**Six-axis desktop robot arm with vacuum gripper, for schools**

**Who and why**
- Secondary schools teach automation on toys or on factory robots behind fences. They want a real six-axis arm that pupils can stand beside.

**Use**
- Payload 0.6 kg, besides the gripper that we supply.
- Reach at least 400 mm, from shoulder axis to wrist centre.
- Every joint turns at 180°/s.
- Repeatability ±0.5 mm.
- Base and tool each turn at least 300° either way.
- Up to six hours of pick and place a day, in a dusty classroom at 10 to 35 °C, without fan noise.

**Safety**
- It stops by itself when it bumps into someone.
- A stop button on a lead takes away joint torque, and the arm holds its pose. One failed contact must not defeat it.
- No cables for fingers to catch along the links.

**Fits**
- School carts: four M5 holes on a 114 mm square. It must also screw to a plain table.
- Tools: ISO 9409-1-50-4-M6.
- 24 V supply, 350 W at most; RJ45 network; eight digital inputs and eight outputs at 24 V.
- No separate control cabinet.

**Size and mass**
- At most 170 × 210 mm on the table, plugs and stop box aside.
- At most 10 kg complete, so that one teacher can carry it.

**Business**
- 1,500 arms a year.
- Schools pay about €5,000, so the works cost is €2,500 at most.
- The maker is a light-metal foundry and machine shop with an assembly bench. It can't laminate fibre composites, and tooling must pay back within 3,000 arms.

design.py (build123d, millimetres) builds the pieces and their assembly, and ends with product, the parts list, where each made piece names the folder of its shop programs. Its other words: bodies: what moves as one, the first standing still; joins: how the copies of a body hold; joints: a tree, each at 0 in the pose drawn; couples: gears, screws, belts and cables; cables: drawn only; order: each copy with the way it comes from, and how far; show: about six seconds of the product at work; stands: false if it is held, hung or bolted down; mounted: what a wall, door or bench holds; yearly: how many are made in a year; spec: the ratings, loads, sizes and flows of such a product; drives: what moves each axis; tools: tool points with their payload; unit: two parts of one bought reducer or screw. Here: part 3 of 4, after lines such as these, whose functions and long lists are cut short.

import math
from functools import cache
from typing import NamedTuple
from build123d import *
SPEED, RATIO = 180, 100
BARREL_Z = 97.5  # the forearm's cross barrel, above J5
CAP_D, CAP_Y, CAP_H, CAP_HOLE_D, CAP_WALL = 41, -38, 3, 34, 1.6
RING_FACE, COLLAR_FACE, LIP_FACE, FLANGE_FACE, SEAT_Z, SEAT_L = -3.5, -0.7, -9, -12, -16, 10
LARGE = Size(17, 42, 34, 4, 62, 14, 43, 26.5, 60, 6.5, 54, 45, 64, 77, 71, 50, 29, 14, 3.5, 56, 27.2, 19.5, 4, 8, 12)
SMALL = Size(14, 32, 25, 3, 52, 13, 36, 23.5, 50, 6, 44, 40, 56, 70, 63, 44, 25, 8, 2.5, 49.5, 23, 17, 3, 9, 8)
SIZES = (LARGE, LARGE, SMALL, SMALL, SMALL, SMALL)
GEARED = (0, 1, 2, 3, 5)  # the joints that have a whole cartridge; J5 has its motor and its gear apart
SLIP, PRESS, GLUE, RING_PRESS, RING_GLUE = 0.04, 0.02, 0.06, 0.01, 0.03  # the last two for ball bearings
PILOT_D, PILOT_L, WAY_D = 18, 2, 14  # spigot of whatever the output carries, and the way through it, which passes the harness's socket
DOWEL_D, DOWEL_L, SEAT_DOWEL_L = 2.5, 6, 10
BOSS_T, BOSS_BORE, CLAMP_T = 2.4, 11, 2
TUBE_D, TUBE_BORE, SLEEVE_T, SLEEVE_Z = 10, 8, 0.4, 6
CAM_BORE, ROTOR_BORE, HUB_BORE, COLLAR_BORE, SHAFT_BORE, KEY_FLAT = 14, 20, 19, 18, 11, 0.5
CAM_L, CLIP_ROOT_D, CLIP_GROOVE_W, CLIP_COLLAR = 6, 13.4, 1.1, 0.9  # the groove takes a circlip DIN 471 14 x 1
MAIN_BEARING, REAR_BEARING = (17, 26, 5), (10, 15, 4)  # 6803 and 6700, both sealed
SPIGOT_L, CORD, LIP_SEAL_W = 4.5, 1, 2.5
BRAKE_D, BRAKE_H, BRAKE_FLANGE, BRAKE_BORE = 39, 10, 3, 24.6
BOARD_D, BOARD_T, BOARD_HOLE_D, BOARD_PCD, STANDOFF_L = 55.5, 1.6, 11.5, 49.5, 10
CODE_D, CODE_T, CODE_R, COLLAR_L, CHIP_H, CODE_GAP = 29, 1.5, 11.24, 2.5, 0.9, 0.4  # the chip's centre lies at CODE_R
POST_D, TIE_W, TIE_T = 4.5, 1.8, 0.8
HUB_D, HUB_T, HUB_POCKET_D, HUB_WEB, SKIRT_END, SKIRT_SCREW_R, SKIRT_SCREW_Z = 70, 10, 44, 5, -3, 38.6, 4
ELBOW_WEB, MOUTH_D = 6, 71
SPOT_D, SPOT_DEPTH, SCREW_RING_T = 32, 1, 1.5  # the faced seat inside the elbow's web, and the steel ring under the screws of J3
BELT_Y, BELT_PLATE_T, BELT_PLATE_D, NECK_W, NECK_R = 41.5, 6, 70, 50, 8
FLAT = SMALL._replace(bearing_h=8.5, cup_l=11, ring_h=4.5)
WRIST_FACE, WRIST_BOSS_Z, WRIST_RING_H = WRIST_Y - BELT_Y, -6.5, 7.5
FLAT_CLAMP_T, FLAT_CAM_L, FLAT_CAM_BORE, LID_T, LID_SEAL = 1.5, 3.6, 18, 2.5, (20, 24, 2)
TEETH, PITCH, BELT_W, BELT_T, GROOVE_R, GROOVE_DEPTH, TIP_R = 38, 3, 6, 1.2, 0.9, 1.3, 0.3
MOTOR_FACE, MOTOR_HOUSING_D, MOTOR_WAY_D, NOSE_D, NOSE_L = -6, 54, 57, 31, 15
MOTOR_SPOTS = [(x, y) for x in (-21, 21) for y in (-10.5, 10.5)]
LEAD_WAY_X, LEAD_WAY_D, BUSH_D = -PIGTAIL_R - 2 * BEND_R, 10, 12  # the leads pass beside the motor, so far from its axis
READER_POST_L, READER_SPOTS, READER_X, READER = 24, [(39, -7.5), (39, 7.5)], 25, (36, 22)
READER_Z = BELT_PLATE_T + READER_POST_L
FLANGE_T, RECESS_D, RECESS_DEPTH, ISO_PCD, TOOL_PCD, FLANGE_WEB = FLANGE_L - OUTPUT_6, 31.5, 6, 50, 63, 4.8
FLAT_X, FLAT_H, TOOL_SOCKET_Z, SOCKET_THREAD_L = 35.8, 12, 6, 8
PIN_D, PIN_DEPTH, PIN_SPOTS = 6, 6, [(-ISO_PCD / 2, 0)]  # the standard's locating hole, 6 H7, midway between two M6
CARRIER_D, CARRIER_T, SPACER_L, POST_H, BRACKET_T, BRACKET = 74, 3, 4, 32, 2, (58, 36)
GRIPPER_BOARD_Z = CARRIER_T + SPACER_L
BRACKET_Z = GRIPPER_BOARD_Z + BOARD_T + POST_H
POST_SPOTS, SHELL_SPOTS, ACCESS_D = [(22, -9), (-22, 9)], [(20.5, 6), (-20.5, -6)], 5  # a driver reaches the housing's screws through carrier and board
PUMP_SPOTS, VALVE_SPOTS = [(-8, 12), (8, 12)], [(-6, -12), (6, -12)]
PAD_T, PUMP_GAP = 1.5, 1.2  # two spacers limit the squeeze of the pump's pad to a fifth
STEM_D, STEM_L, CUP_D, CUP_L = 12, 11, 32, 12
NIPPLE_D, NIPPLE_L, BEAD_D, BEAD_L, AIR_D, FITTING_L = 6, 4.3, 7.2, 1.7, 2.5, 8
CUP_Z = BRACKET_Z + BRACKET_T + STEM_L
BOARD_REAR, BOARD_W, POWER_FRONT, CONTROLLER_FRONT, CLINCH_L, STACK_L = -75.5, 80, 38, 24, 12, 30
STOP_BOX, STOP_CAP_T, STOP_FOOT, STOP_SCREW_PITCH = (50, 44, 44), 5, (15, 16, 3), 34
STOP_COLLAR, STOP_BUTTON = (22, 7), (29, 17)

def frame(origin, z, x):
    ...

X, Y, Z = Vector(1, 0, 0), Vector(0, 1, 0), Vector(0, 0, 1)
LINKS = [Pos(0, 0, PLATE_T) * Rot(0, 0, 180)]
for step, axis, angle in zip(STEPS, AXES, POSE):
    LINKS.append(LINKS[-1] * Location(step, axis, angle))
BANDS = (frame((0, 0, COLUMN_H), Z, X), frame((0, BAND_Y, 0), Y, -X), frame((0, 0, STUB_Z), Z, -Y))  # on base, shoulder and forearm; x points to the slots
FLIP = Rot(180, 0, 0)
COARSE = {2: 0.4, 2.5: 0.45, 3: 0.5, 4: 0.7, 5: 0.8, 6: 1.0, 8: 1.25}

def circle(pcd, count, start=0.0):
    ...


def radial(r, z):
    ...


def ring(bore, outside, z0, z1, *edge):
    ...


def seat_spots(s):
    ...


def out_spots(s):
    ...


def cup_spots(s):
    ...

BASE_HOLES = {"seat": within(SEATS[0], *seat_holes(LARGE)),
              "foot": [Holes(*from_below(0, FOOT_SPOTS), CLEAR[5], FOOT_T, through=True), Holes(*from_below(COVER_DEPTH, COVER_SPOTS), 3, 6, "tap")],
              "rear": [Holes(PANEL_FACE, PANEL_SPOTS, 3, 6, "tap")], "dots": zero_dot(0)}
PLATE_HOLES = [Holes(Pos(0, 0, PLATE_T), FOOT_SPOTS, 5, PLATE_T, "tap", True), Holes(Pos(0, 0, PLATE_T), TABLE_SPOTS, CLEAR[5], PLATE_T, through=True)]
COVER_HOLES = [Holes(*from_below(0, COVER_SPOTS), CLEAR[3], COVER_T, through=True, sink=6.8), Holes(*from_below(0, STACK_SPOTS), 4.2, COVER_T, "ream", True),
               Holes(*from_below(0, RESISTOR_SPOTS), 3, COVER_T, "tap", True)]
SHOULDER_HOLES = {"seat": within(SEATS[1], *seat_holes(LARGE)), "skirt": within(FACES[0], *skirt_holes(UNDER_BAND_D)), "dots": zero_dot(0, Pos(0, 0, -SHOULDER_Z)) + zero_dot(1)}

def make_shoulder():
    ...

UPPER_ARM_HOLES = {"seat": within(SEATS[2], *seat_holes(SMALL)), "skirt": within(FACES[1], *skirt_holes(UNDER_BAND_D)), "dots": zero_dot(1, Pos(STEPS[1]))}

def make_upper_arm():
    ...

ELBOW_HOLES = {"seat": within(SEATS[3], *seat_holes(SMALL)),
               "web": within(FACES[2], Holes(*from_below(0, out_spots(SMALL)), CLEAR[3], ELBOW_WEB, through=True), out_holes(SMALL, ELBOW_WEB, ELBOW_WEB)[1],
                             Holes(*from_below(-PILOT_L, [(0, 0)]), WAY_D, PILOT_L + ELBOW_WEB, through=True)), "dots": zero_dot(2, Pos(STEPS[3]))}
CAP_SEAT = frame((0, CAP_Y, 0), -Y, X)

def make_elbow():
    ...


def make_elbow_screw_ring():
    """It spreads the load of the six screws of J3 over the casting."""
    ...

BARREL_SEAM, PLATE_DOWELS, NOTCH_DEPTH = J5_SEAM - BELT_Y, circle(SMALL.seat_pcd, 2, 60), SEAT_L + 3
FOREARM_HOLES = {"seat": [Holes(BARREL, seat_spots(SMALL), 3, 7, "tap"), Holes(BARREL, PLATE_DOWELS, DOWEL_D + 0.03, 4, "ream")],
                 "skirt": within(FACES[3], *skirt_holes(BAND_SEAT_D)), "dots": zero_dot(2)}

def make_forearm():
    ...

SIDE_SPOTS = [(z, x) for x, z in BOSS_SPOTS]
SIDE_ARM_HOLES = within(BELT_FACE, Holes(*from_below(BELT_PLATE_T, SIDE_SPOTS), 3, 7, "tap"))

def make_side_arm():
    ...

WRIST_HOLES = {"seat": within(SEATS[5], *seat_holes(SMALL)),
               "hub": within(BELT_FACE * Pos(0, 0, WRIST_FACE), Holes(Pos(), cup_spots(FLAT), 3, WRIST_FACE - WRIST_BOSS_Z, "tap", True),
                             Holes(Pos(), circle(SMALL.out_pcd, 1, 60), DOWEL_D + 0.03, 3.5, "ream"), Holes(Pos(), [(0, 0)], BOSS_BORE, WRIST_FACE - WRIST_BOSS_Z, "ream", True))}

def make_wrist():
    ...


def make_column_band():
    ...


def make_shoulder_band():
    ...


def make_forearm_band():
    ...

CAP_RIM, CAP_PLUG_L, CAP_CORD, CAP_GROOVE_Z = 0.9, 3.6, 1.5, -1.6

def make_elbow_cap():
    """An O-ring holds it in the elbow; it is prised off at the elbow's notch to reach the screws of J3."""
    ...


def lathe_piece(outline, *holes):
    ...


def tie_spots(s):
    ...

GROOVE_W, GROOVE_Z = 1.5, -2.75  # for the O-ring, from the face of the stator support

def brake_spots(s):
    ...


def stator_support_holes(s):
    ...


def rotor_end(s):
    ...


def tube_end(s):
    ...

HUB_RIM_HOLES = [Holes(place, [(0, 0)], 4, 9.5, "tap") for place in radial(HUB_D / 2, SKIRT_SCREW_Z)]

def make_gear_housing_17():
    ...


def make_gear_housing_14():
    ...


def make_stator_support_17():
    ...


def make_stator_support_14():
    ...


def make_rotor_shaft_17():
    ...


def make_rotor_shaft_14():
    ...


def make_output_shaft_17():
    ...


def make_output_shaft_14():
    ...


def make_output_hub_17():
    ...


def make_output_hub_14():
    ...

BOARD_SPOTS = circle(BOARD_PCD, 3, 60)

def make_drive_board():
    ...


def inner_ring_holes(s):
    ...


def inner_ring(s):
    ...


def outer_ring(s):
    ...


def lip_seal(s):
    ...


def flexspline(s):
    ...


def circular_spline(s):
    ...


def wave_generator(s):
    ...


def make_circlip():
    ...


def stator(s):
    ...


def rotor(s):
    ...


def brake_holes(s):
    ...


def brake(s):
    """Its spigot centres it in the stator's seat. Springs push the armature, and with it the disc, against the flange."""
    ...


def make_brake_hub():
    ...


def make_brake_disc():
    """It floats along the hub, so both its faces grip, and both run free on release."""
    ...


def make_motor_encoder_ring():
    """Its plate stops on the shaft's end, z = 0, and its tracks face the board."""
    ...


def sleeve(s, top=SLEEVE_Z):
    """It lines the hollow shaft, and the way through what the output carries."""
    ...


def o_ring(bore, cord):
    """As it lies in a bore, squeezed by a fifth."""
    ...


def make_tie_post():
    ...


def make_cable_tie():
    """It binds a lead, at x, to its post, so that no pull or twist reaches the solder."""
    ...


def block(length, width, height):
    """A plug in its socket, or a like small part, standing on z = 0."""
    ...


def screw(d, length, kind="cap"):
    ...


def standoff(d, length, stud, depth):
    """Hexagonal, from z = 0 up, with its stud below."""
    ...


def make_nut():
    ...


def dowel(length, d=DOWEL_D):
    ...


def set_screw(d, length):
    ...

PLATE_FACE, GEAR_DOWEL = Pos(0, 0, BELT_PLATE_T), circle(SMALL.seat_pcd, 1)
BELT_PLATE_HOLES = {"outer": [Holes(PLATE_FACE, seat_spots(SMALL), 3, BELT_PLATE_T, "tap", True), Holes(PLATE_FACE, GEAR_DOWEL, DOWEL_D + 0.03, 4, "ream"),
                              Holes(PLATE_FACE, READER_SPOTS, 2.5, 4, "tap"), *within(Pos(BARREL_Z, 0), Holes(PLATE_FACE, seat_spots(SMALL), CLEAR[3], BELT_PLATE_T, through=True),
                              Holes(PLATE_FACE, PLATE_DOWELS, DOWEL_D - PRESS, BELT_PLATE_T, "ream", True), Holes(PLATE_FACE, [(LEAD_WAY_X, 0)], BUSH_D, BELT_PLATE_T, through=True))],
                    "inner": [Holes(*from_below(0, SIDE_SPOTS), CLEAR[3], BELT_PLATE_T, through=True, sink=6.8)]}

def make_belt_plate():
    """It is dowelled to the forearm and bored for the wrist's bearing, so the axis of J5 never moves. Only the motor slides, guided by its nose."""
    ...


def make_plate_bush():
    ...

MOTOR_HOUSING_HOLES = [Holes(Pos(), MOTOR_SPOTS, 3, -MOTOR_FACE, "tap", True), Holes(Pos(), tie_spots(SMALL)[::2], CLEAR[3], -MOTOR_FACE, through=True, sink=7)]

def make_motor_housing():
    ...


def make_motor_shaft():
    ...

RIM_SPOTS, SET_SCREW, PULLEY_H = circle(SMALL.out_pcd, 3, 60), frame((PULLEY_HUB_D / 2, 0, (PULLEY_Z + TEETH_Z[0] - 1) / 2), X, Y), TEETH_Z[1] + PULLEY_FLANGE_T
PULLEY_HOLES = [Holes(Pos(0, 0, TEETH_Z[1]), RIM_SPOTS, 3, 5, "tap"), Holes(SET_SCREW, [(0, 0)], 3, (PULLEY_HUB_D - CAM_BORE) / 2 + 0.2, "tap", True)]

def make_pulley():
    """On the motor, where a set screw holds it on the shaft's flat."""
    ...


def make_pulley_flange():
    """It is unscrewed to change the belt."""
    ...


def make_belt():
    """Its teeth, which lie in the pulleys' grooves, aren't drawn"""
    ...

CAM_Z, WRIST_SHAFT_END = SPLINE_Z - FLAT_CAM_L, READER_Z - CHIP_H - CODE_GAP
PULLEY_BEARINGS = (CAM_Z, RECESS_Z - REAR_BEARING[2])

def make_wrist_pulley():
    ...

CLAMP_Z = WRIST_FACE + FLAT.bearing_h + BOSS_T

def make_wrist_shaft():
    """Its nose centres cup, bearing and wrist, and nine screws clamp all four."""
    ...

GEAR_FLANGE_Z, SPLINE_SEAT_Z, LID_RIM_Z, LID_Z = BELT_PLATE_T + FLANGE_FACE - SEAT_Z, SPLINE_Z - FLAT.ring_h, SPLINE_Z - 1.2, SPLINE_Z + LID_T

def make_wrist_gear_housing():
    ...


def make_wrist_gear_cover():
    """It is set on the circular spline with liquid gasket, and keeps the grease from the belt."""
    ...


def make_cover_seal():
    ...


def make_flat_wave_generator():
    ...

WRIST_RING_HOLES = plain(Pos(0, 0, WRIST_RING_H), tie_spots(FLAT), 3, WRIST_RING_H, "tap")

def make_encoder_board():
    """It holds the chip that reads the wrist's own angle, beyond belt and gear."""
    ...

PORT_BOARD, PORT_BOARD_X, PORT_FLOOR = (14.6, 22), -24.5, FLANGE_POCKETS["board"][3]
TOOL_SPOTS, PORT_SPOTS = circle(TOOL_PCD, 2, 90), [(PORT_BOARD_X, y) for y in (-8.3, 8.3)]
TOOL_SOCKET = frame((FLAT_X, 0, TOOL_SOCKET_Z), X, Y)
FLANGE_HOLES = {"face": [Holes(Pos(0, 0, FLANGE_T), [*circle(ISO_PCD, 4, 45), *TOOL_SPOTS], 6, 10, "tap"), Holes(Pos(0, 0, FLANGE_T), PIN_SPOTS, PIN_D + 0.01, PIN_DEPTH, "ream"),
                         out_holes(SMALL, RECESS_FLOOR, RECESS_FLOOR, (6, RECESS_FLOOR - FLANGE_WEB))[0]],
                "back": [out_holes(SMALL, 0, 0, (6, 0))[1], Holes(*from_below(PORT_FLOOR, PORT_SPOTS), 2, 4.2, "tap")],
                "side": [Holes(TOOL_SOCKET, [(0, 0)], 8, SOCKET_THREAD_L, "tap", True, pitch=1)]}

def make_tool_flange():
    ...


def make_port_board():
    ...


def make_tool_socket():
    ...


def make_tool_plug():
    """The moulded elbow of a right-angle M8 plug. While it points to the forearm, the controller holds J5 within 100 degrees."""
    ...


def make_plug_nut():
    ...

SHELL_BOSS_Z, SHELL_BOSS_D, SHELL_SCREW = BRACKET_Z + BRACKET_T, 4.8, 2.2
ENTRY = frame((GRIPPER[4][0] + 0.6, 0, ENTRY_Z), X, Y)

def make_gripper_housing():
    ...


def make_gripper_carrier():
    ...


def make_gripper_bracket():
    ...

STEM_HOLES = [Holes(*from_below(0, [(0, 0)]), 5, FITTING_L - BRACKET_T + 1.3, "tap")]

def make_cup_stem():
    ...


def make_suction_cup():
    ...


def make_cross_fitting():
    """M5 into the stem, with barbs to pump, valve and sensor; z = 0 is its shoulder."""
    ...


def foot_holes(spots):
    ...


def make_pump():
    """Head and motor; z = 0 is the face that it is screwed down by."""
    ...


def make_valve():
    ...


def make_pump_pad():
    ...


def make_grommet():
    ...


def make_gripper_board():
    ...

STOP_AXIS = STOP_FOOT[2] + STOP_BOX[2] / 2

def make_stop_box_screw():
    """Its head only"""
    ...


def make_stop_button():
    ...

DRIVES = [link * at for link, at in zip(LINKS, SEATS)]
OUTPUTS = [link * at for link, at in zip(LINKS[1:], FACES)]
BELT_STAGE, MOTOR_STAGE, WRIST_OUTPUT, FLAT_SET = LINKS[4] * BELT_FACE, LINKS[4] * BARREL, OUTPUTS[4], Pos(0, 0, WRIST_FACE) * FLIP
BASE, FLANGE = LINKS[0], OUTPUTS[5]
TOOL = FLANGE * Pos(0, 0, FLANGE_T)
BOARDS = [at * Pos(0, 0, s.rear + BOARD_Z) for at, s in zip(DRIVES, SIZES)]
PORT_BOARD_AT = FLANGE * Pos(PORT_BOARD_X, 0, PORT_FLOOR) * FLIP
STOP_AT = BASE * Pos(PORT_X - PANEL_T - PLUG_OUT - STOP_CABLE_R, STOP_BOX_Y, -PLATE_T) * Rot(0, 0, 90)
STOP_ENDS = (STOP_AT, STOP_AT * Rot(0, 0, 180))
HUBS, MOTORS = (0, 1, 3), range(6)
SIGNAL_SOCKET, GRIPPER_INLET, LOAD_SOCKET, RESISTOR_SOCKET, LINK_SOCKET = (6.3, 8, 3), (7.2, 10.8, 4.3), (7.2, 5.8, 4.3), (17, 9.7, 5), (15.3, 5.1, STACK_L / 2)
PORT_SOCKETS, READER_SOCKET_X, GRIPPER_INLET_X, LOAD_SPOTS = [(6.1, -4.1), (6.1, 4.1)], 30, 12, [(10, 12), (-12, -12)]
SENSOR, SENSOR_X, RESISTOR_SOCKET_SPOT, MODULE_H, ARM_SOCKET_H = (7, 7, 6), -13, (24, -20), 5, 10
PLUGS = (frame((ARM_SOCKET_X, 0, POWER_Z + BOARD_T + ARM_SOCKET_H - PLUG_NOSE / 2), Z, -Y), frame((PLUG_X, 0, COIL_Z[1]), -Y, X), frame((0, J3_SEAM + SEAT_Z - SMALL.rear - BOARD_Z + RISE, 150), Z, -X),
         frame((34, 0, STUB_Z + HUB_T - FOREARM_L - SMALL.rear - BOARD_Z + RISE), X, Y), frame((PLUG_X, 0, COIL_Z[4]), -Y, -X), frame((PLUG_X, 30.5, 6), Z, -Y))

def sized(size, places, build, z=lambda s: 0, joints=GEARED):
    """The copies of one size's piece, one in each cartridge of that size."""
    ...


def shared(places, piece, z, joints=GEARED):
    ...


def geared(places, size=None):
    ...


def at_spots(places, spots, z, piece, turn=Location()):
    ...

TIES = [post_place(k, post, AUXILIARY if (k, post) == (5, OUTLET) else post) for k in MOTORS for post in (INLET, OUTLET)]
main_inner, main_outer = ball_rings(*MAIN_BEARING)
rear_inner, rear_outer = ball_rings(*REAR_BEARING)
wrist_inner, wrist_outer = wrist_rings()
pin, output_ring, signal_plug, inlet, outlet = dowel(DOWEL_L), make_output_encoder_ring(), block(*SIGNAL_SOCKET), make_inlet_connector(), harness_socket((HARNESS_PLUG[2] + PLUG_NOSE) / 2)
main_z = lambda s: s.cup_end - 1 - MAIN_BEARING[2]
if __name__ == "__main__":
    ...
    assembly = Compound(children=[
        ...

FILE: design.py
        *at_spots([at * frame((STOP_BOX[0] / 2 + STOP_CAP_T, 0, STOP_AXIS), X, Y) for at in STOP_ENDS], circle(STOP_SCREW_PITCH * math.sqrt(2), 4, 45), -2, make_stop_box_screw()),  # Stop box screw
        STOP_AT * Pos(0, 0, STOP_AXIS + STOP_BOX[2] / 2) * lathe_piece(ring(0, STOP_COLLAR[0], 0, STOP_COLLAR[1])),  # Stop collar-1
        STOP_AT * Pos(0, 0, STOP_AXIS + STOP_BOX[2] / 2 + STOP_COLLAR[1]) * make_stop_button(),  # Stop button-1
        LINKS[1] * make_shoulder(),  # Shoulder-1
        LINKS[2] * make_upper_arm(),  # Upper arm-1
        LINKS[3] * make_elbow(),  # Elbow-1
        OUTPUTS[2] * Pos(0, 0, ELBOW_WEB) * make_elbow_screw_ring(),  # Elbow screw ring-1
        LINKS[3] * CAP_SEAT * make_elbow_cap(),  # Elbow cap-1
        LINKS[3] * CAP_SEAT * Pos(0, 0, CAP_GROOVE_Z) * o_ring(CAP_HOLE_D, CAP_CORD),  # Cap ring-1
        LINKS[4] * make_forearm(),  # Forearm-1
        LINKS[4] * make_side_arm(),  # Side arm-1
        LINKS[5] * make_wrist(),  # Wrist-1
        BASE * BANDS[0] * make_column_band(),  # Column band-1
        LINKS[1] * BANDS[1] * make_shoulder_band(),  # Shoulder band-1
        LINKS[4] * BANDS[2] * make_forearm_band(),  # Forearm band-1
        *sized(LARGE, DRIVES, make_gear_housing_17()),  # Gear housing 17
        *sized(SMALL, DRIVES, make_gear_housing_14()),  # Gear housing 14
        *sized(LARGE, DRIVES, make_stator_support_17()),  # Stator support 17
        *sized(SMALL, DRIVES, make_stator_support_14(), joints=MOTORS),  # Stator support 14
        *sized(LARGE, DRIVES, make_rotor_shaft_17()),  # Rotor shaft 17
        *sized(SMALL, DRIVES, make_rotor_shaft_14()),  # Rotor shaft 14
        *sized(LARGE, OUTPUTS, make_output_shaft_17()),  # Output shaft 17
        *sized(SMALL, OUTPUTS, make_output_shaft_14()),  # Output shaft 14
        *sized(LARGE, OUTPUTS, inner_ring),  # Output bearing inner 17
        *sized(SMALL, OUTPUTS, inner_ring),  # Output bearing inner 14
        *sized(LARGE, DRIVES, outer_ring),  # Output bearing outer 17
        *sized(SMALL, DRIVES, outer_ring),  # Output bearing outer 14
        *sized(LARGE, DRIVES, lip_seal),  # Lip seal 17
        *sized(SMALL, DRIVES, lip_seal),  # Lip seal 14
        *sized(LARGE, OUTPUTS, flexspline),  # Flexspline 17
        *sized(SMALL, OUTPUTS, flexspline),  # Flexspline 14
        *sized(LARGE, DRIVES, circular_spline),  # Circular spline 17
        *sized(SMALL, DRIVES, circular_spline),  # Circular spline 14
        *sized(LARGE, DRIVES, wave_generator),  # Wave generator 17
        *sized(SMALL, DRIVES, wave_generator),  # Wave generator 14
        *shared(DRIVES, make_circlip(), lambda s: s.cup_end + CAM_L),  # Circlip
        *sized(LARGE, DRIVES, stator),  # Stator 17
        *sized(SMALL, DRIVES, stator, joints=MOTORS),  # Stator 14
        *sized(LARGE, DRIVES, rotor),  # Rotor 17
        *sized(SMALL, DRIVES, rotor, joints=MOTORS),  # Rotor 14
        *sized(LARGE, DRIVES, brake),  # Brake 17
        *sized(SMALL, DRIVES, brake, joints=MOTORS),  # Brake 14
        *sized(LARGE, DRIVES, make_brake_disc(), lambda s: s.rear),  # Brake disc 17
        *sized(SMALL, DRIVES, make_brake_disc(), lambda s: s.rear, MOTORS),  # Brake disc 14
        *sized(LARGE, DRIVES, make_brake_hub(), lambda s: s.rear),  # Brake hub 17
        *sized(SMALL, DRIVES, make_brake_hub(), lambda s: s.rear, MOTORS),  # Brake hub 14
        *sized(LARGE, DRIVES, o_ring(LARGE.ring_d, CORD), lambda s: s.cup_end + GROOVE_Z),  # Gear seal 17
        *sized(SMALL, DRIVES, o_ring(SMALL.ring_d, CORD), lambda s: s.cup_end + GROOVE_Z),  # Gear seal 14
        *shared(DRIVES, main_inner, main_z, MOTORS),  # Rotor bearing inner
        *shared(DRIVES, main_outer, main_z, MOTORS),  # Rotor bearing outer
        *shared(OUTPUTS, rear_inner, rotor_end),  # Rear bearing inner
        *shared(DRIVES, rear_outer, rotor_end),  # Rear bearing outer
        *shared(DRIVES, make_motor_encoder_ring(), rotor_end, MOTORS),  # Motor encoder ring
        *[OUTPUTS[k] * Pos(0, 0, tube_end(SIZES[k]) if k in GEARED else WRIST_SHAFT_END - CODE_T) * output_ring for k in MOTORS],  # Output encoder ring
        *sized(LARGE, OUTPUTS, sleeve),  # Harness sleeve 17
        *sized(SMALL, OUTPUTS, sleeve, joints=GEARED[:-1]),  # Harness sleeve 14
        FLANGE * sleeve(SMALL, -PILOT_L - 1),  # Tool lead sleeve-1
        *at_spots(BOARDS, [(0, 0)], 0, make_drive_board()),  # Drive board
        *at_spots(TIES, [(0, 0)], 0, make_tie_post()),  # Tie post
        *at_spots(TIES, [(0, 0)], 0, make_cable_tie()),  # Cable tie
        *[link * at * inlet for link, at in zip(LINKS, PLUGS)],  # Inlet connector
        *[link * at * outlet for link, at in zip(LINKS[1:], PLUGS[1:])],  # Outlet connector
        *at_spots(DRIVES[:2], BOARD_SPOTS, LARGE.rear - BRAKE_FLANGE, standoff(2.5, STANDOFF_L, BRAKE_FLANGE - 0.5, 5), FLIP),  # Board standoff 17
        *at_spots(DRIVES[2:], BOARD_SPOTS, SMALL.rear - BRAKE_FLANGE, standoff(2.5, STANDOFF_L, 8, 5), FLIP),  # Board standoff 14
        *at_spots(DRIVES[:2], brake_spots(LARGE), LARGE.rear - BRAKE_FLANGE, screw(2.5, 8), FLIP),  # Brake screw
        *at_spots(BOARDS, BOARD_SPOTS, 0, screw(2.5, 5), FLIP),  # Board screw
        *at_spots(DRIVES[:2], tie_spots(LARGE), RING_FACE, screw(3, LARGE.tie_l)),  # Tie screw 17
        *at_spots(geared(DRIVES, SMALL), tie_spots(SMALL), RING_FACE, screw(3, SMALL.tie_l)),  # Tie screw 14
        *at_spots(OUTPUTS[:2], cup_spots(LARGE), -LARGE.bearing_h - BOSS_T - CLAMP_T, screw(LARGE.cup_screw, 10), FLIP),  # Cup screw 17
        *at_spots(geared(OUTPUTS, SMALL), cup_spots(SMALL), -SMALL.bearing_h - BOSS_T - CLAMP_T, screw(SMALL.cup_screw, 10), FLIP),  # Cup screw 14
        *[c for k in GEARED for c in at_spots([DRIVES[k]], seat_spots(SIZES[k]), FLANGE_FACE, screw(3, 10))],  # Seat screw

        *[c for k in GEARED for c in at_spots([DRIVES[k]], circle(SIZES[k].seat_pcd, 1, 180), SEAT_Z - DOWEL_L / 2, dowel(SEAT_DOWEL_L))],  # Seat dowel
        *[c for k in GEARED for c in at_spots([OUTPUTS[k]], circle(SIZES[k].out_pcd, 1, 60), -DOWEL_L / 2, pin)],  # Output dowel
        *sized(LARGE, OUTPUTS, make_output_hub_17()),  # Output hub 17
        OUTPUTS[3] * make_output_hub_14(),  # Output hub 14-1
        *at_spots(OUTPUTS[:2], out_spots(LARGE), HUB_WEB, screw(4, 12)),  # Output screw 17
        *at_spots([OUTPUTS[2]], out_spots(SMALL), ELBOW_WEB + SCREW_RING_T, screw(3, 14)),  # Elbow screw
        *[c for at, web in ((OUTPUTS[3], HUB_WEB), (FLANGE, FLANGE_WEB)) for c in at_spots([at], out_spots(SMALL), web, screw(3, 10))],  # Output screw 14
        *[OUTPUTS[k] * place * Pos(0, 0, -0.02) * screw(4, 12, "sunk") for k in HUBS for place in radial(SKIRT_SCREW_R, SKIRT_SCREW_Z)],  # Skirt screw
        BELT_STAGE * make_belt_plate(),  # Belt plate-1
        *at_spots([MOTOR_STAGE], seat_spots(SMALL), BELT_PLATE_T, screw(3, 12)),  # Plate screw
        *at_spots([MOTOR_STAGE], PLATE_DOWELS, -DOWEL_L / 2, dowel(SEAT_DOWEL_L)),  # Plate dowel
        MOTOR_STAGE * Pos(LEAD_WAY_X, 0) * make_plate_bush(),  # Plate bush-1
        MOTOR_STAGE * make_motor_housing(),  # Motor housing-1
        *at_spots([MOTOR_STAGE], tie_spots(SMALL)[::2], -0.14, screw(3, 12, "sunk")),  # Motor housing screw
        *at_spots([MOTOR_STAGE], MOTOR_SPOTS, BELT_PLATE_T, lathe_piece(ring(3.2, 7, 0, 0.5))),  # Motor washer
        *at_spots([MOTOR_STAGE], MOTOR_SPOTS, BELT_PLATE_T + 0.5, screw(3, 12)),  # Motor screw
        DRIVES[4] * make_motor_shaft(),  # Motor shaft-1
        MOTOR_STAGE * Pos(0, 0, NOSE_L - MAIN_BEARING[2]) * main_inner,  # Motor bearing inner-1
        MOTOR_STAGE * Pos(0, 0, NOSE_L - MAIN_BEARING[2]) * main_outer,  # Motor bearing outer-1
        MOTOR_STAGE * make_pulley(),  # Pulley-1
        MOTOR_STAGE * SET_SCREW * Pos(0, 0, -KEY_FLAT) * set_screw(3, 5),  # Pulley set screw-1
        MOTOR_STAGE * make_pulley_flange(),  # Pulley flange-1
        *at_spots([MOTOR_STAGE], RIM_SPOTS, PULLEY_H - 0.04, screw(3, 6, "sunk")),  # Pulley flange screw
        BELT_STAGE * make_belt(),  # Belt-1
        BELT_STAGE * make_wrist_pulley(),  # Wrist pulley-1
        *[WRIST_OUTPUT * Pos(0, 0, z) * rear_inner for z in PULLEY_BEARINGS],  # Pulley bearing inner
        *[BELT_STAGE * Pos(0, 0, z) * rear_outer for z in PULLEY_BEARINGS],  # Pulley bearing outer
        BELT_STAGE * make_flat_wave_generator(),  # Flat wave generator-1
        WRIST_OUTPUT * FLAT_SET * flexspline(FLAT),  # Flat flexspline-1
        BELT_STAGE * FLAT_SET * circular_spline(FLAT),  # Flat circular spline-1
        WRIST_OUTPUT * wrist_inner,  # Wrist bearing inner-1
        BELT_STAGE * wrist_outer,  # Wrist bearing outer-1
        BELT_STAGE * FLAT_SET * lip_seal(FLAT),  # Lip seal 14-4
        *at_spots([WRIST_OUTPUT], circle(FLAT.out_pcd, 1, 60), WRIST_FACE - DOWEL_L / 2, dowel(SEAT_DOWEL_L)),  # Wrist dowel
        WRIST_OUTPUT * make_wrist_shaft(),  # Wrist shaft-1
        *at_spots([WRIST_OUTPUT], cup_spots(FLAT), CLAMP_Z + FLAT_CLAMP_T, screw(3, 18)),  # Wrist screw
        WRIST_OUTPUT * lathe_piece(ring(TUBE_BORE - 2 * SLEEVE_T, TUBE_BORE - GLUE, WRIST_BOSS_Z + 1, WRIST_SHAFT_END + 0.4)),  # Wrist sleeve-1
        BELT_STAGE * make_wrist_gear_housing(),  # Wrist gear housing-1
        *at_spots([BELT_STAGE], GEAR_DOWEL, BELT_PLATE_T - DOWEL_L / 2, pin),  # Wrist gear dowel
        *at_spots([BELT_STAGE], seat_spots(FLAT), GEAR_FLANGE_Z, screw(3, 10)),  # Wrist gear screw
        BELT_STAGE * make_wrist_gear_cover(),  # Wrist gear cover-1
        BELT_STAGE * make_cover_seal(),  # Cover seal-1
        *at_spots([BELT_STAGE], tie_spots(FLAT), LID_Z - 0.04, screw(3, 20, "sunk")),  # Wrist bearing screw
        *at_spots([BELT_STAGE], READER_SPOTS, BELT_PLATE_T, standoff(2.5, READER_POST_L, 3.5, 5)),  # Encoder post
        BELT_STAGE * Pos(0, 0, READER_Z) * make_encoder_board(),  # Encoder board-1
        BELT_STAGE * Pos(READER_SOCKET_X, 0, READER_Z) * FLIP * signal_plug,  # Encoder connector-1
        *at_spots([BELT_STAGE], READER_SPOTS, READER_Z + BOARD_T, screw(2.5, 5)),  # Encoder board screw
        *at_spots([BELT_STAGE], SIDE_SPOTS, 0.04, screw(3, 12, "sunk"), FLIP),  # Side arm screw
        FLANGE * make_tool_flange(),  # Tool flange-1
        PORT_BOARD_AT * make_port_board(),  # Port board-1
        *at_spots([PORT_BOARD_AT], PORT_SOCKETS, BOARD_T, signal_plug),  # Port connector
        *at_spots([FLANGE], PORT_SPOTS, PORT_FLOOR - BOARD_T, screw(2, 5), FLIP),  # Port board screw
        FLANGE * TOOL_SOCKET * make_tool_socket(),  # Tool socket-1
        FLANGE * TOOL_SOCKET * make_plug_nut(),  # Tool plug nut-1
        FLANGE * TOOL_SOCKET * make_tool_plug(),  # Tool plug-1
        TOOL * make_gripper_housing(),  # Gripper housing-1
        TOOL * ENTRY * make_grommet(),  # Grommet-1
        TOOL * make_gripper_carrier(),  # Gripper carrier-1
        *at_spots([TOOL], PIN_SPOTS, CARRIER_T - 8, dowel(8, PIN_D)),  # Tool pin
        *at_spots([TOOL], TOOL_SPOTS, CARRIER_T, screw(6, 10)),  # Tool screw
        *at_spots([TOOL], POST_SPOTS, 0.14, screw(3, 14, "sunk"), FLIP),  # Carrier screw
        *at_spots([TOOL], POST_SPOTS, CARRIER_T, lathe_piece(ring(3.2, 6, 0, SPACER_L))),  # Spacer
        TOOL * Pos(0, 0, GRIPPER_BOARD_Z) * make_gripper_board(),  # Gripper board-1
        TOOL * Pos(GRIPPER_INLET_X, 0, GRIPPER_BOARD_Z + BOARD_T) * block(*GRIPPER_INLET),  # Gripper connector-1
        *at_spots([TOOL], LOAD_SPOTS, GRIPPER_BOARD_Z + BOARD_T, block(*LOAD_SOCKET)),  # Load connector
        TOOL * Pos(SENSOR_X, 0, GRIPPER_BOARD_Z + BOARD_T) * block(*SENSOR),  # Pressure sensor-1
        *at_spots([TOOL], POST_SPOTS, BRACKET_Z, standoff(3, POST_H, 6, 7), FLIP),  # Gripper post
        *at_spots([TOOL], POST_SPOTS, SHELL_BOSS_Z, make_nut()),  # Post nut
        TOOL * Pos(0, 0, BRACKET_Z) * make_gripper_bracket(),  # Gripper bracket-1
        *at_spots([TOOL], SHELL_SPOTS, BRACKET_Z, screw(SHELL_SCREW, 6.5, "pan"), FLIP),  # Housing screw
        TOOL * Pos(0, PUMP_SPOTS[0][1], BRACKET_Z - PAD_T) * make_pump_pad(),  # Pump pad-1
        *at_spots([TOOL], PUMP_SPOTS, BRACKET_Z - PUMP_GAP, lathe_piece(ring(2.7, 4.5, 0, PUMP_GAP))),  # Pump spacer
        TOOL * Pos(0, PUMP_SPOTS[0][1], BRACKET_Z - PUMP_GAP) * make_pump(),  # Vacuum pump-1
        TOOL * Pos(0, VALVE_SPOTS[0][1], BRACKET_Z) * make_valve(),  # Release valve-1
        *at_spots([TOOL], PUMP_SPOTS + VALVE_SPOTS, SHELL_BOSS_Z, screw(2.5, 8)),  # Pump screw
        TOOL * Pos(0, 0, BRACKET_Z) * make_cross_fitting(),  # Cross fitting-1
        TOOL * Pos(0, 0, SHELL_BOSS_Z) * make_cup_stem(),  # Cup stem-1
        TOOL * Pos(0, 0, CUP_Z) * make_suction_cup(),  # Suction cup-1
    ])


# ---- The product
def spot(place, *p):
    return [round(v, 3) for v in (place * Pos(*p)).position]


def toward(place, v):
    return [round(c, 6) for c in (place * Pos(v)).position - place.position]


def named(name, count=1, first=1):
    return [f"{name}-{first + i}" for i in range(count)]


WITH_MOTOR = ("Stator support ", "Stator ", "Rotor ", "Brake ", "Brake disc ", "Brake hub ", "Board standoff ", "Rotor bearing inner", "Rotor bearing outer", "Motor encoder ring",
              "Output encoder ring", "Drive board", "Board screw", "Tie post", "Cable tie", "Inlet connector")


def of(name, k, count=1):
    """The copies of a piece in drive k; a name that ends in a space takes the drive's size."""
    before = [j for j in (MOTORS if name in WITH_MOTOR else GEARED) if j < k]
    if name.endswith(" "):
        name, before = name + str(SIZES[k].gear), [j for j in before if SIZES[j] is SIZES[k]]
    return named(name, count, len(before) * count + 1)


def one(name, k):
    return of(name, k)[0]


def made(name, material, finish):
    return {name: {"folder": name.lower().replace(" ", "_"), "material": material, "finish": finish}}


def bought(name, what, finish=None, material=None, grams=None, **more):
    return {name: {"bought": what, **{k: v for k, v in dict(finish=finish, material=material, grams=grams).items() if v}, **more}}


def thread(d, z0, z1, male=False, place=Location(), pitch=None):
    return {"male": male, "d": d, "pitch": pitch or COARSE[d], "from": spot(place, 0, 0, z0), "to": spot(place, 0, 0, z1)}


def threads(*sets):
    return [thread(h.d, 0, -h.depth, place=p, pitch=h.lead) for h in sets if h.kind == "tap" for p in h.places]


def standoff_piece(name, d, length, stud, depth):
    return bought(name, f"hexagon standoff M{d} x {length}, stud {stud}", "nickel", "brass C360", threads=[thread(d, 0, -stud, True), thread(d, length, length - depth)])


def connector(name, what, grams=None, finish="black plastic"):
    return bought(name, what, finish, "PA6", grams)


def cartridge_pieces(s, bearing_grams, gear_grams, motor_grams, rating, brake_grams, holding):
    n, motor = s.gear, f"frameless brushless motor {s.stator_d} x {s.stack}, 24 V, {rating}"
    bearing = f"crossed roller bearing {BOSS_BORE} x {s.bearing_d} x {s.bearing_h} with mounting holes"
    gear, stop = f"strain wave reducer set, cup type, size {n}, {RATIO}:1", f"spring-applied brake 24 V 4 W, {holding} N m, flange {s.body_d - 0.5}"
    return (made(f"Gear housing {n}", WROUGHT, "aluminium") | made(f"Stator support {n}", WROUGHT, "aluminium")
            | made(f"Rotor shaft {n}", "stainless steel 303", "stainless steel") | made(f"Output shaft {n}", "aluminium 7075-T6", "aluminium") | made(f"Output hub {n}", WROUGHT, "aluminium")
            | bought(f"Output bearing inner {n}", bearing, "steel", BEARING_STEEL, bearing_grams[0], threads=threads(*inner_ring_holes(s)))
            | bought(f"Output bearing outer {n}", bearing, "steel", BEARING_STEEL, bearing_grams[1])
            | bought(f"Lip seal {n}", f"shaft lip seal {s.out_d} x {s.out_d + 4} x {LIP_SEAL_W}", "black rubber", "rubber NBR")
            | bought(f"Gear seal {n}", f"ORING {s.ring_d - 2}x{CORD}", "black rubber", "rubber NBR")
            | bought(f"Flexspline {n}", gear, "steel", GEAR_STEEL, gear_grams[0]) | bought(f"Circular spline {n}", gear, "steel", GEAR_STEEL, gear_grams[1])
            | bought(f"Wave generator {n}", gear, "steel", GEAR_STEEL, gear_grams[2])
            | bought(f"Stator {n}", motor, "copper", grams=motor_grams[0])
            | bought(f"Rotor {n}", motor, "nickel", grams=motor_grams[1])
            | bought(f"Brake {n}", stop, "blackened steel", "steel C45", brake_grams, threads=threads(*brake_holes(s)))
            | bought(f"Brake disc {n}", stop, "steel", "steel C45", 4) | bought(f"Brake hub {n}", stop, "steel", "steel C45", 4)
            | bought(f"Tie screw {n}", f"ISO4762 M3x{s.tie_l}") | bought(f"Cup screw {n}", f"ISO4762 M{s.cup_screw}x10") | bought(f"Output screw {n}", "ISO4762 M4x12" if s is LARGE else "ISO4762 M3x10")
            | standoff_piece(f"Board standoff {n}", 2.5, STANDOFF_L, BRAKE_FLANGE - 0.5 if s is LARGE else 8, 5))


CAST, WROUGHT, SHEET, BEARING_STEEL, GEAR_STEEL = "aluminium A356", "aluminium 6061-T6", "aluminium 5052-H32", "bearing steel 100Cr6", "alloy steel 42CrMo4"
WHITE, METAL = "white paint", "#77787b aluminium"
WRIST_BEARING, FLAT_GEAR = f"crossed roller bearing {BOSS_BORE} x {FLAT.bearing_d} x {FLAT.bearing_h} with mounting holes", f"strain wave reducer set, short cup type, size {FLAT.gear}, {RATIO}:1"
TOOL_PLUG, HARNESS_PAIR = "M8 right-angle plug, 8 poles, keyed", "latched crimp connector, 2 x 3 poles, pitch 3, keyed, 13 A"
STOP_SWITCH, CODE_DISC = "emergency stop switch in its box, twist release, two normally closed contacts", f"magnetic nonius code disc {CODE_D}, 32 and 31 pole pairs, on a steel carrier"
PIECES = [
    *[made(n, CAST, WHITE) for n in ("Base", "Shoulder", "Upper arm", "Elbow", "Forearm", "Side arm", "Wrist")],
    *[{n: made(n, SHEET, METAL)[n] | {"flexible": True}} for n in ("Column band", "Shoulder band", "Forearm band")],
    *[made(n, "FR4", "green plastic") for n in ("Drive board", "Encoder board", "Power board", "Controller board", "Port board", "Gripper board")],
    *[made(n, WROUGHT, "aluminium") for n in ("Mounting plate", "Bottom cover", "Motor housing", "Pulley", "Wrist pulley", "Wrist gear housing", "Wrist gear cover", "Gripper carrier", "Cup stem")],
    made("Motor shaft", "stainless steel 303", "stainless steel"), made("Wrist shaft", "aluminium 7075-T6", "aluminium"), made("Elbow screw ring", "stainless steel 304", "stainless steel"),
    made("Rear panel", SHEET, WHITE), made("Pulley flange", SHEET, "aluminium"), made("Belt plate", WROUGHT, WHITE), made("Tool flange", WROUGHT, METAL), made("Gripper bracket", SHEET, "black aluminium"),
    made("Elbow cap", "ABS", "white plastic"), made("Gripper housing", "ABS", "white plastic"), made("Pump pad", "rubber NBR", "black rubber"),
    cartridge_pieces(LARGE, (110, 95), (24, 62, 54), (95, 32), "0.45 N m at 7 A, 1.2 N m peak", 85, 0.4),
    cartridge_pieces(SMALL, (55, 75), (17, 42, 31), (52, 12), "0.16 N m at 2.7 A, 0.45 N m peak", 62, 0.2),
    *[bought(f"Flat {n}", FLAT_GEAR, "steel", GEAR_STEEL, grams) for n, grams in (("flexspline", 11), ("circular spline", 30), ("wave generator", 19))],
    *[bought(f"Rotor bearing {race}", "ball bearing 6803-2RS C3, {} x {} x {}".format(*MAIN_BEARING), "steel", BEARING_STEEL) for race in ("inner", "outer")],
    *[bought(f"Motor bearing {race}", "BEARING 6803") for race in ("inner", "outer")],
    *[bought(f"{n} bearing {race}", f"ball bearing {kind}, 10 x 15 x 4", "steel", BEARING_STEEL, 1) for n, kind in (("Rear", "6700-2RS"), ("Pulley", "6700-2RS C3")) for race in ("inner", "outer")],
    bought("Wrist bearing inner", WRIST_BEARING, "steel", BEARING_STEEL, 42), bought("Wrist bearing outer", WRIST_BEARING, "steel", BEARING_STEEL, 70, threads=threads(WRIST_RING_HOLES)),
    bought("Motor encoder ring", f"{CODE_DISC}, bore {COLLAR_BORE}", "dark grey plastic", grams=5), bought("Output encoder ring", f"{CODE_DISC}, bore {TUBE_D}", "dark grey plastic", grams=5),
    *[bought(n, f"nylon tube {TUBE_BORE} x {SLEEVE_T}, cut to length", "white plastic", "PA6") for n in ("Harness sleeve 17", "Harness sleeve 14", "Wrist sleeve", "Tool lead sleeve")],
    bought("Plate bush", f"flanged nylon bush {LEAD_WAY_D} x {BUSH_D}", "white plastic", "PA6"), bought("Cover seal", "shaft lip seal {} x {} x {}".format(*LID_SEAL), "black rubber", "rubber NBR"),
    bought("Tie post", f"headed through-hole solder post {POST_D}", "nickel", "brass C360"), bought("Cable tie", f"nylon cable tie {TIE_W}", "white plastic", "PA6", flexible=True),
    bought("Circlip", f"circlip DIN 471 {CAM_BORE} x 1", "blackened steel", "spring steel", flexible=True), bought("Cap ring", f"ORING 31x{CAP_CORD}", "black rubber", "rubber NBR"),
    bought("Pump spacer", f"round spacer 2.7 x 4.5 x {PUMP_GAP}", "nickel", "brass C360"),
    bought("Belt", f"timing belt HTD {round(2 * BARREL_Z + TEETH * PITCH)}-{PITCH}M-{BELT_W}", "black rubber", "rubber CR", 5),
    *[bought(n, what) for n, what in {
        "Cover screw": "ISO10642 M3x8", "Clinch standoff": f"STANDOFF M3x{CLINCH_L}", "Resistor screw": "ISO4762 M3x5", "Resistor washer": "DIN137 M3",
        "Stack screw": "ISO4762 M3x6", "Panel screw": "ISO7380 M3x6", "Brake screw": "ISO4762 M2.5x8", "Board screw": "ISO4762 M2.5x5",
        "Seat screw": "ISO4762 M3x10", "Seat dowel": "ISO2338 2.5x10", "Output dowel": "ISO2338 2.5x6", "Elbow screw": "ISO4762 M3x14", "Skirt screw": "ISO10642 M4x12",
        "Plate screw": "ISO4762 M3x12", "Plate dowel": "ISO2338 2.5x10", "Motor housing screw": "ISO10642 M3x12", "Motor screw": "ISO4762 M3x12", "Motor washer": "ISO7089 M3",
        "Pulley set screw": "ISO4026 M3x5", "Pulley flange screw": "ISO10642 M3x6", "Wrist dowel": "ISO2338 2.5x10", "Wrist screw": "ISO4762 M3x18", "Wrist gear dowel": "ISO2338 2.5x6",
        "Wrist gear screw": "ISO4762 M3x10", "Wrist bearing screw": "ISO10642 M3x20", "Encoder board screw": "ISO4762 M2.5x5", "Side arm screw": "ISO10642 M3x12",
        "Port board screw": "ISO4762 M2x5", "Tool pin": f"ISO2338 {PIN_D}x8", "Carrier screw": "ISO10642 M3x14", "Housing screw": "TAPPING 2.2x6.5", "Pump screw": "ISO4762 M2.5x8",
        "Post nut": "ISO4032 M3"}.items()],
    bought("Foot screw", "ISO4762 M5x12", "zinc steel"), bought("Tool screw", "ISO4762 M6x10", "zinc steel"),
    bought("Table screw", "socket screw M5, as long as the table needs", "zinc steel", "bolt steel 23MnB4"),  # drawn down to the table's face only
    bought("Lock washer", "spring lock washer DIN 127 B5", "zinc steel", "spring steel"), bought("Spacer", f"round spacer 3.2 x 6 x {SPACER_L}", "aluminium", WROUGHT),
    standoff_piece("Stack standoff", 3, STACK_L, 6, 7), standoff_piece("Gripper post", 3, POST_H, 6, 7), standoff_piece("Encoder post", 2.5, READER_POST_L, 3.5, 5),
    bought("Braking resistor", "flat braking resistor 4.7 ohm 50 W", "aluminium", WROUGHT, 12),
    bought("Computer module", "computer module 55 x 40, 5 V 4 W, with Ethernet and heat spreader", "black aluminium", WROUGHT, 24),
    connector("Power socket", "power socket, 6 poles, keyed, 24 V 20 A", 6), connector("Power plug", "power plug, 6 poles, keyed, 24 V 20 A", 5),
    connector("Stop socket", "stop button socket, 4 poles, keyed", 3), connector("Stop plug", "stop button plug, 4 poles, keyed", 2),
    bought("Stop box", STOP_SWITCH, "aluminium", "aluminium 6063-T6", 90), connector("Stop box cap", STOP_SWITCH, 18), bought("Stop box screw", STOP_SWITCH, "zinc steel", "bolt steel 23MnB4"),
    connector("Stop collar", STOP_SWITCH, 6, "yellow plastic"), connector("Stop button", STOP_SWITCH, 10, "red plastic"),
    connector("Network socket", "RJ45 socket with magnetics", 5, "nickel"), connector("Network plug", "RJ45 plug", 2),
    connector("Terminal block", "spring terminal block, 2 x 12 poles, pitch 3.5", 14, "green plastic"),
    connector("Arm connector", "latched board socket, 2 x 3 poles, pitch 3, keyed, 13 A"), connector("Inlet connector", HARNESS_PAIR), connector("Outlet connector", HARNESS_PAIR),
    connector("Link connector", "stacking header and socket, 2 x 6 poles, pitch 2.54"),
    *[connector(n, f"{n.lower()}: plug in its board socket, {poles} poles, pitch {pitch}, keyed") for n, poles, pitch in
      (("Resistor connector", 2, 3), ("Encoder connector", 6, 1), ("Port connector", 6, 1), ("Gripper connector", 6, 1.25), ("Load connector", 2, 1.25))],
    bought("Tool socket", "M8 panel socket, 8 poles, keyed", "nickel", "brass C360", 6, threads=[thread(8, 0, -SOCKET_THREAD_L, True, pitch=1), thread(8, 3, 10, True, pitch=1)]),
    bought("Tool plug nut", TOOL_PLUG, "nickel", "brass C360", 3, threads=[thread(8, 3.5, 10, pitch=1)]), connector("Tool plug", TOOL_PLUG, 3),
    bought("Grommet", "cable grommet 6 x 4", "black rubber", "rubber EPDM"), connector("Pressure sensor", "gauge pressure sensor, -100 kPa, 5 V, with side port"),
    bought("Vacuum pump", "diaphragm vacuum pump 24 V 3 W, -45 kPa", "light grey plastic", grams=45, threads=threads(foot_holes(PUMP_SPOTS))),
    bought("Release valve", "solenoid valve 2/2, 24 V 1 W, normally closed", "black plastic", grams=20, threads=threads(foot_holes(VALVE_SPOTS))),
    bought("Cross fitting", f"barbed cross fitting M5x{FITTING_L}, thread coated with sealant", "nickel", "brass C360", threads=[thread(5, 0, FITTING_L, True)]),
    bought("Suction cup", f"bellows suction cup {CUP_D}", "#e8e2da silicone", "silicone"),
]
PIECES = {name: piece for some in PIECES for name, piece in some.items()}
for name, sets in {"Base": sum(BASE_HOLES.values(), []), "Mounting plate": PLATE_HOLES, "Bottom cover": COVER_HOLES, "Shoulder": SHOULDER_HOLES["seat"], "Upper arm": UPPER_ARM_HOLES["seat"],
                   "Elbow": ELBOW_HOLES["seat"], "Forearm": FOREARM_HOLES["seat"], "Side arm": SIDE_ARM_HOLES, "Wrist": sum(WRIST_HOLES.values(), []),
                   "Tool flange": sum(FLANGE_HOLES.values(), []), "Pulley": PULLEY_HOLES, "Cup stem": STEM_HOLES, "Output hub 17": HUB_RIM_HOLES, "Output hub 14": HUB_RIM_HOLES,
                   "Stator support 17": stator_support_holes(LARGE), "Stator support 14": stator_support_holes(SMALL), "Belt plate": BELT_PLATE_HOLES["outer"], "Motor housing": MOTOR_HOUSING_HOLES}.items():
    PIECES[name]["threads"] = threads(*sets)

BODIES = ("base", "shoulder", "upper arm", "elbow", "forearm", "wrist", "flange")
JOINTS = ("J1 base", "J2 shoulder", "J3 elbow", "J4 forearm", "J5 wrist", "J6 flange")


def output_screws(k):
    return named("Elbow screw", 6) if k == 2 else named("Output screw 14", 6, 1 if k == 3 else 7) if SIZES[k] is SMALL else of("Output screw ", k, 6)


def tie_screws(k):
    return of("Tie screw ", k, SIZES[k].tie_count)


def cup_screws(k):
    return of("Cup screw ", k, SIZES[k].cup_count)


def skirt_screws(k):
    return of("Skirt screw", HUBS.index(k), 6)


def plug_pair(k):
    """The plug of drive k, in the socket that the drive before it hands on."""
    return [one("Inlet connector", k), f"Outlet connector-{k}"]


def fixed_parts(k):
    motor = [*(one(n, k) for n in ("Stator support ", "Stator ", "Brake ", "Rotor bearing outer", "Drive board")), *of("Board standoff ", k, 3), *of("Board screw", k, 3),
             *of("Tie post", k, 2), *of("Cable tie", k, 2), *(of("Brake screw", k, 3) if SIZES[k] is LARGE else []), *(plug_pair(k) if k else [])]
    gear = [*(one(n, k) for n in ("Gear housing ", "Output bearing outer ", "Lip seal ", "Circular spline ", "Gear seal ", "Seat dowel")), *tie_screws(k), *of("Seat screw", k, 6)]
    return motor + gear * (k in GEARED)


def rotor_parts(k):
    motor = [one(n, k) for n in ("Rotor ", "Brake hub ", "Brake disc ", "Rotor bearing inner", "Motor encoder ring")]
    if k in GEARED:
        return [*(one(n, k) for n in ("Rotor shaft ", "Wave generator ", "Circlip", "Rear bearing outer")), *motor]
    return [*each("Motor shaft", "Motor bearing inner", "Pulley", "Pulley set screw", "Pulley flange", ("Pulley flange screw", 3)), *motor]


def sleeve_of(k):
    return "Tool lead sleeve-1" if k == 5 else one("Harness sleeve ", k)


def output_parts(k):
    return [sleeve_of(k), *(one(n, k) for n in ("Output bearing inner ", "Flexspline ", "Output shaft ", "Rear bearing inner", "Output encoder ring", "Output dowel")), *cup_screws(k), *output_screws(k)]


def each(*names):
    return [c for n in names for c in (named(*n) if isinstance(n, tuple) else named(n))]


WRIST_SEAL = "Lip seal 14-4"
MEMBERS = {
    "base": ["Base-1", *fixed_parts(0)],
    "shoulder": [*each("Shoulder", "Shoulder band", "Output hub 17"), *skirt_screws(0), *output_parts(0), *fixed_parts(1)],
    "upper arm": ["Upper arm-1", "Output hub 17-2", *skirt_screws(1), *output_parts(1), *fixed_parts(2)],
    "elbow": [*each("Elbow", "Elbow screw ring", "Elbow cap", "Cap ring"), *output_parts(2), *fixed_parts(3)],
    "forearm": [*each("Forearm", "Side arm", ("Side arm screw", 2), "Forearm band", "Output hub 14", "Belt plate", ("Plate screw", 6), ("Plate dowel", 2), "Plate bush", "Belt", "Motor housing",
                      ("Motor housing screw", 4), ("Motor washer", 4), ("Motor screw", 4), "Motor bearing outer", "Wrist bearing outer", ("Wrist bearing screw", 8), "Wrist gear housing",
                      "Wrist gear dowel", ("Wrist gear screw", 6), "Flat circular spline", "Wrist gear cover", "Cover seal", "Encoder board", "Encoder connector", ("Encoder post", 2),
                      ("Encoder board screw", 2)), WRIST_SEAL, *skirt_screws(3), *output_parts(3), *fixed_parts(4)],
    "wrist pulley": each("Wrist pulley", "Flat wave generator", ("Pulley bearing outer", 2)),
    "wrist": [*each("Wrist", "Wrist bearing inner", "Wrist dowel", "Flat flexspline", "Wrist shaft", ("Wrist screw", 9), "Wrist sleeve", ("Pulley bearing inner", 2)),
              one("Output encoder ring", 4), *fixed_parts(5)],
    "flange": [*each("Tool flange", "Port board", ("Port connector", 2), ("Port board screw", 2), "Tool socket", "Tool plug nut", "Tool plug", "Gripper housing", "Grommet", "Gripper carrier",
                     "Tool pin", ("Tool screw", 2), ("Carrier screw", 2), ("Spacer", 2), "Gripper board", "Gripper connector", ("Load connector", 2), "Pressure sensor", ("Gripper post", 2),
                     "Gripper bracket", ("Post nut", 2), ("Housing screw", 2), "Pump pad", ("Pump spacer", 2), "Vacuum pump", "Release valve", ("Pump screw", 4), "Cross fitting", "Cup stem",
                     "Suction cup"), *output_parts(5)],
    **{f"rotor {k + 1}": rotor_parts(k) for k in MOTORS},
}
# Every screw and nut inside the arm and the gripper that runs in metal is set with medium thread locker. Tie, cup, output, elbow and wrist screws are of class 12.9.
# Each wave generator is driven by a flat, and pressed on with retaining compound; that of J5 is slid on with it, has no room for a circlip, and the compound bears its thrust of 45 N.
# That thrust acts both ways, and the ball bearings have a shoulder on one side only: the outer ring of each rotor bearing and all rings of the pulley bearings are pressed with retaining compound too.
MOTOR_JOINS = [("Stator ", "Stator support ", "glue"), ("Rotor bearing outer", "Stator support ", "press")]
ON_SHAFT = [("Rotor ", "glue"), ("Brake hub ", "glue"), ("Rotor bearing inner", "press"), ("Motor encoder ring", "glue")]
GEAR_JOINS = [("Wave generator ", "Rotor shaft ", "press"), ("Circlip", "Rotor shaft ", "snap"), ("Rear bearing outer", "Rotor shaft ", "glue"), ("Rear bearing inner", "Output shaft ", "press"),
              ("Output encoder ring", "Output shaft ", "glue"), ("Lip seal ", "Output bearing outer ", "press"), ("Seat dowel", "Gear housing ", "press"), ("Output dowel", "Output bearing inner ", "press")]

ON_BOARDS = {"Power board-1": each("Power socket", "Stop socket", "Arm connector", "Resistor connector", "Link connector"),
             "Controller board-1": [*each("Network socket", "Terminal block", "Computer module"), "Link connector-2"], "Encoder board-1": each("Encoder connector"),
             "Port board-1": named("Port connector", 2), "Gripper board-1": each("Gripper connector", ("Load connector", 2), "Pressure sensor"), **{one("Drive board", k): of("Tie post", k, 2) for k in MOTORS}}


def shaft_of(k):
    return one("Rotor shaft ", k) if k in GEARED else "Motor shaft-1"


JOINS = [*([one(a, k), one(b, k), how] for joins, joints in ((MOTOR_JOINS, MOTORS), (GEAR_JOINS, GEARED)) for k in joints for a, b, how in joins),
         *([one(a, k), shaft_of(k), how] for k in MOTORS for a, how in ON_SHAFT), *([sleeve_of(k), one("Output shaft ", k), "glue"] for k in GEARED),
         *([c, laminate, "solder"] for laminate, copies in ON_BOARDS.items() for c in copies), *([tie, post, "tie"] for tie, post in zip(named("Cable tie", len(TIES)), named("Tie post", len(TIES)))),
         *([c, "Bottom cover-1", "press"] for c in named("Clinch standoff", 4)), *([c, "Belt plate-1", "press"] for c in named("Plate dowel", 2)),
         *([c, "Wrist shaft-1", "press"] for c in named("Pulley bearing inner", 2)), *([c, "Wrist pulley-1", "press"] for c in named("Pulley bearing outer", 2)), ["Flat wave generator-1", "Wrist pulley-1", "glue"],
         *([c, "Wrist shaft-1", "glue"] for c in ("Wrist sleeve-1", one("Output encoder ring", 4))), ["Plate bush-1", "Belt plate-1", "glue"],
         ["Motor bearing inner-1", "Motor shaft-1", "glue"], ["Motor bearing outer-1", "Motor housing-1", "press"], ["Cover seal-1", "Wrist gear cover-1", "press"],
         [WRIST_SEAL, "Wrist bearing outer-1", "press"], ["Wrist dowel-1", "Wrist bearing inner-1", "press"], ["Wrist gear dowel-1", "Wrist gear housing-1", "press"], ["Tool pin-1", "Gripper carrier-1", "press"],
         *([f"{n} plug-1", f"{n} socket-1", "press"] for n in ("Power", "Stop", "Network")), ["Inlet connector-1", "Arm connector-1", "press"],
         ["Column band-1", "Base-1", "glue"], ["Shoulder band-1", "Shoulder-1", "glue"], ["Forearm band-1", "Forearm-1", "glue"],  # transfer tape, which peels for service
         ["Cap ring-1", "Elbow cap-1", "press"], ["Cap ring-1", "Elbow-1", "press"], ["Suction cup-1", "Cup stem-1", "snap"], ["Grommet-1", "Gripper housing-1", "snap"]]


# ---- Order of assembly
def put(copies, place=None, way=Z, travel=30):
    return {"put": [copies] if isinstance(copies, str) else copies} | ({"from": toward(place, way), "travel": travel} if place else {})


def group(name, *steps):
    return {"group": name, "steps": list(steps)}


def drive_steps(k):
    """A drive is built on the bench, with its leads. There its zero is stored in its board, while a jig holds the dowels of seat and output, so that any spare fits any arm."""
    at, n, j = DRIVES[k], lambda name: one(name, k), f"J{k + 1}"
    front, rear = (lambda copies, travel=30: put(copies, at, Z, travel)), (lambda copies, travel=30: put(copies, at, -Z, travel))
    rotor_steps = [put(shaft_of(k)), rear(n("Rotor "), 40)]
    if k in GEARED:
        rotor_steps.append(rear([n("Rear bearing inner"), n("Rear bearing outer")]))
        groups = [group(f"{j} output", put([n("Output bearing inner "), n("Output bearing outer ")]), front(n("Lip seal ")), front(n("Output dowel")), rear(n("Flexspline ")),
                        rear(n("Output shaft "), 45), rear(cup_screws(k), 85)),
                  group(f"{j} housing", put(n("Gear housing ")), rear(n("Seat dowel"), 40))]
        head = [put(n("Gear seal ")) | {"in_place": "opened"}, front(n("Wave generator ")), front(n("Circlip")), front(n("Circular spline ")), front(f"@{j} housing"), front(f"@{j} output", 95),
                front(tie_screws(k), 55)]
        tail = [rear(n("Output encoder ring")), rear(sleeve_of(k), 95)]
    else:
        groups = [group(f"{j} housing", put("Motor housing-1"), front(each("Motor bearing inner", "Motor bearing outer")))]
        head, tail = [front(f"@{j} housing", 50), front(named("Motor housing screw", 4), 45)], []
    return [*groups, group(f"{j} rotor", *rotor_steps), group(f"{j} board", put(n("Drive board")), rear(of("Tie post", k, 2)), put(of("Cable tie", k, 2)) | {"in_place": "tied"}),
            group(f"{j} drive", put(n("Stator support ")), rear(n("Stator ")), front([n("Rotor bearing inner"), n("Rotor bearing outer")]), rear(f"@{j} rotor", 45 if k in GEARED else 70), *head,
                  rear(n("Brake hub ")), rear([n("Brake "), n("Brake disc ")]), *([rear(of("Brake screw", k, 3))] if SIZES[k] is LARGE else []),
                  rear(n("Motor encoder ring")), rear(of("Board standoff ", k, 3)), rear(f"@{j} board"), rear(of("Board screw", k, 3)), *tail)]


def plug_step(k, *inside):
    """The socket is drawn out through the link's mouth by its service loop, and the pair is mated there and laid back. inside: the place behind that mouth."""
    return put(plug_pair(k)) | {"path": [toward(LINKS[k], Vector(inside) - PLUGS[k].position), toward(DRIVES[k], Z * 100)]}


def seat_steps(k):
    return [put(f"@J{k + 1} drive", DRIVES[k], Z, 100), put(of("Seat screw", k, 6), DRIVES[k])]


def hub_steps(k, hub, link):
    at = OUTPUTS[k]
    return [put(hub, at), put(output_screws(k), at), put(link, at), *(put(c, at * place) for c, place in zip(skirt_screws(k), radial(0, 0)))]


STOP_PARTS = each("Stop box", ("Stop box cap", 2), ("Stop box screw", 8), "Stop collar", "Stop button")
ORDER = [
    *(step for k in MOTORS for step in drive_steps(k)),
    group("power board", put("Power board-1"), put(each("Power socket", "Stop socket", "Arm connector", "Link connector"), BASE), put("Resistor connector-1", BASE, -Z)),
    group("controller board", put("Controller board-1"), put(each("Network socket", "Terminal block", "Computer module"), BASE), put("Link connector-2", BASE, -Z)),
    group("tray", put("Bottom cover-1"), put(named("Clinch standoff", 4), BASE, -Z), put("Braking resistor-1", BASE), put(named("Resistor washer", 2), BASE),
          put(named("Resistor screw", 2), BASE), put("@power board", BASE), put(named("Stack standoff", 4), BASE), put("@controller board", BASE), put(named("Stack screw", 4), BASE),
          put("Inlet connector-1", BASE)),  # the lead of J1 hangs out of the hatch, and is plugged in before the tray goes up
    group("base", put("Base-1"), *seat_steps(0), put("@tray", BASE, -Z, 70), put(named("Cover screw", 4), BASE, -Z), put("Rear panel-1", BASE, -X), put(named("Panel screw", 4), BASE, -X)),
    group("belt plate", put("Belt plate-1"), put(each(("Plate dowel", 2), "Plate bush"), BELT_STAGE), put("@J5 drive", BELT_STAGE, -Z, 40), put(named("Motor washer", 4), BELT_STAGE),
          put(named("Motor screw", 4), BELT_STAGE), put("Pulley-1", BELT_STAGE), put("Pulley set screw-1", BELT_STAGE, X)),
    group("wrist bearing", put(each("Wrist bearing inner", "Wrist bearing outer")), put(WRIST_SEAL, BELT_STAGE, -Z), put("Wrist dowel-1", BELT_STAGE, -Z)),
    group("wrist gear housing", put("Wrist gear housing-1"), put("Wrist gear dowel-1", BELT_STAGE, -Z)),
    group("wrist gear cover", put("Wrist gear cover-1"), put("Cover seal-1", BELT_STAGE)),
    group("wrist pulley", put("Wrist pulley-1"), put(each("Pulley bearing inner", "Pulley bearing outer"), BELT_STAGE, -Z), put(["Pulley bearing inner-2", "Pulley bearing outer-2"], BELT_STAGE),
          put("@wrist gear cover", BELT_STAGE, -Z), put("Flat wave generator-1", BELT_STAGE, -Z)),
    group("encoder board", put("Encoder board-1"), put("Encoder connector-1", BELT_STAGE, -Z)),
    group("wrist", put("Wrist-1"), put("@wrist bearing", BELT_STAGE), put("Flat flexspline-1", BELT_STAGE), put("Wrist shaft-1", BELT_STAGE), put(named("Wrist screw", 9), BELT_STAGE, Z, 40),
          put("@belt plate", BELT_STAGE, Z, 80), put("@wrist gear housing", BELT_STAGE), put(named("Wrist gear screw", 6), BELT_STAGE), put("Flat circular spline-1", BELT_STAGE),
          put("@wrist pulley", BELT_STAGE), put(named("Wrist bearing screw", 8), BELT_STAGE, Z, 40), put(one("Output encoder ring", 4), BELT_STAGE), put("Wrist sleeve-1", BELT_STAGE, Z, 45),
          put(named("Encoder post", 2), BELT_STAGE), put("@encoder board", BELT_STAGE), put(named("Encoder board screw", 2), BELT_STAGE)),  # its zero is stored on the bench, like a drive's
    group("port board", put("Port board-1"), *(put(c, FLANGE, -Z) for c in named("Port connector", 2))),
    group("flange", put("Tool flange-1"), put("Tool socket-1", FLANGE, X), put("@port board", FLANGE, -Z), put(named("Port board screw", 2), FLANGE, -Z)),
    group("gripper board", put("Gripper board-1"), put(ON_BOARDS["Gripper board-1"], TOOL)),
    group("gripper carrier", put("Gripper carrier-1"), put("Tool pin-1", TOOL, -Z)),
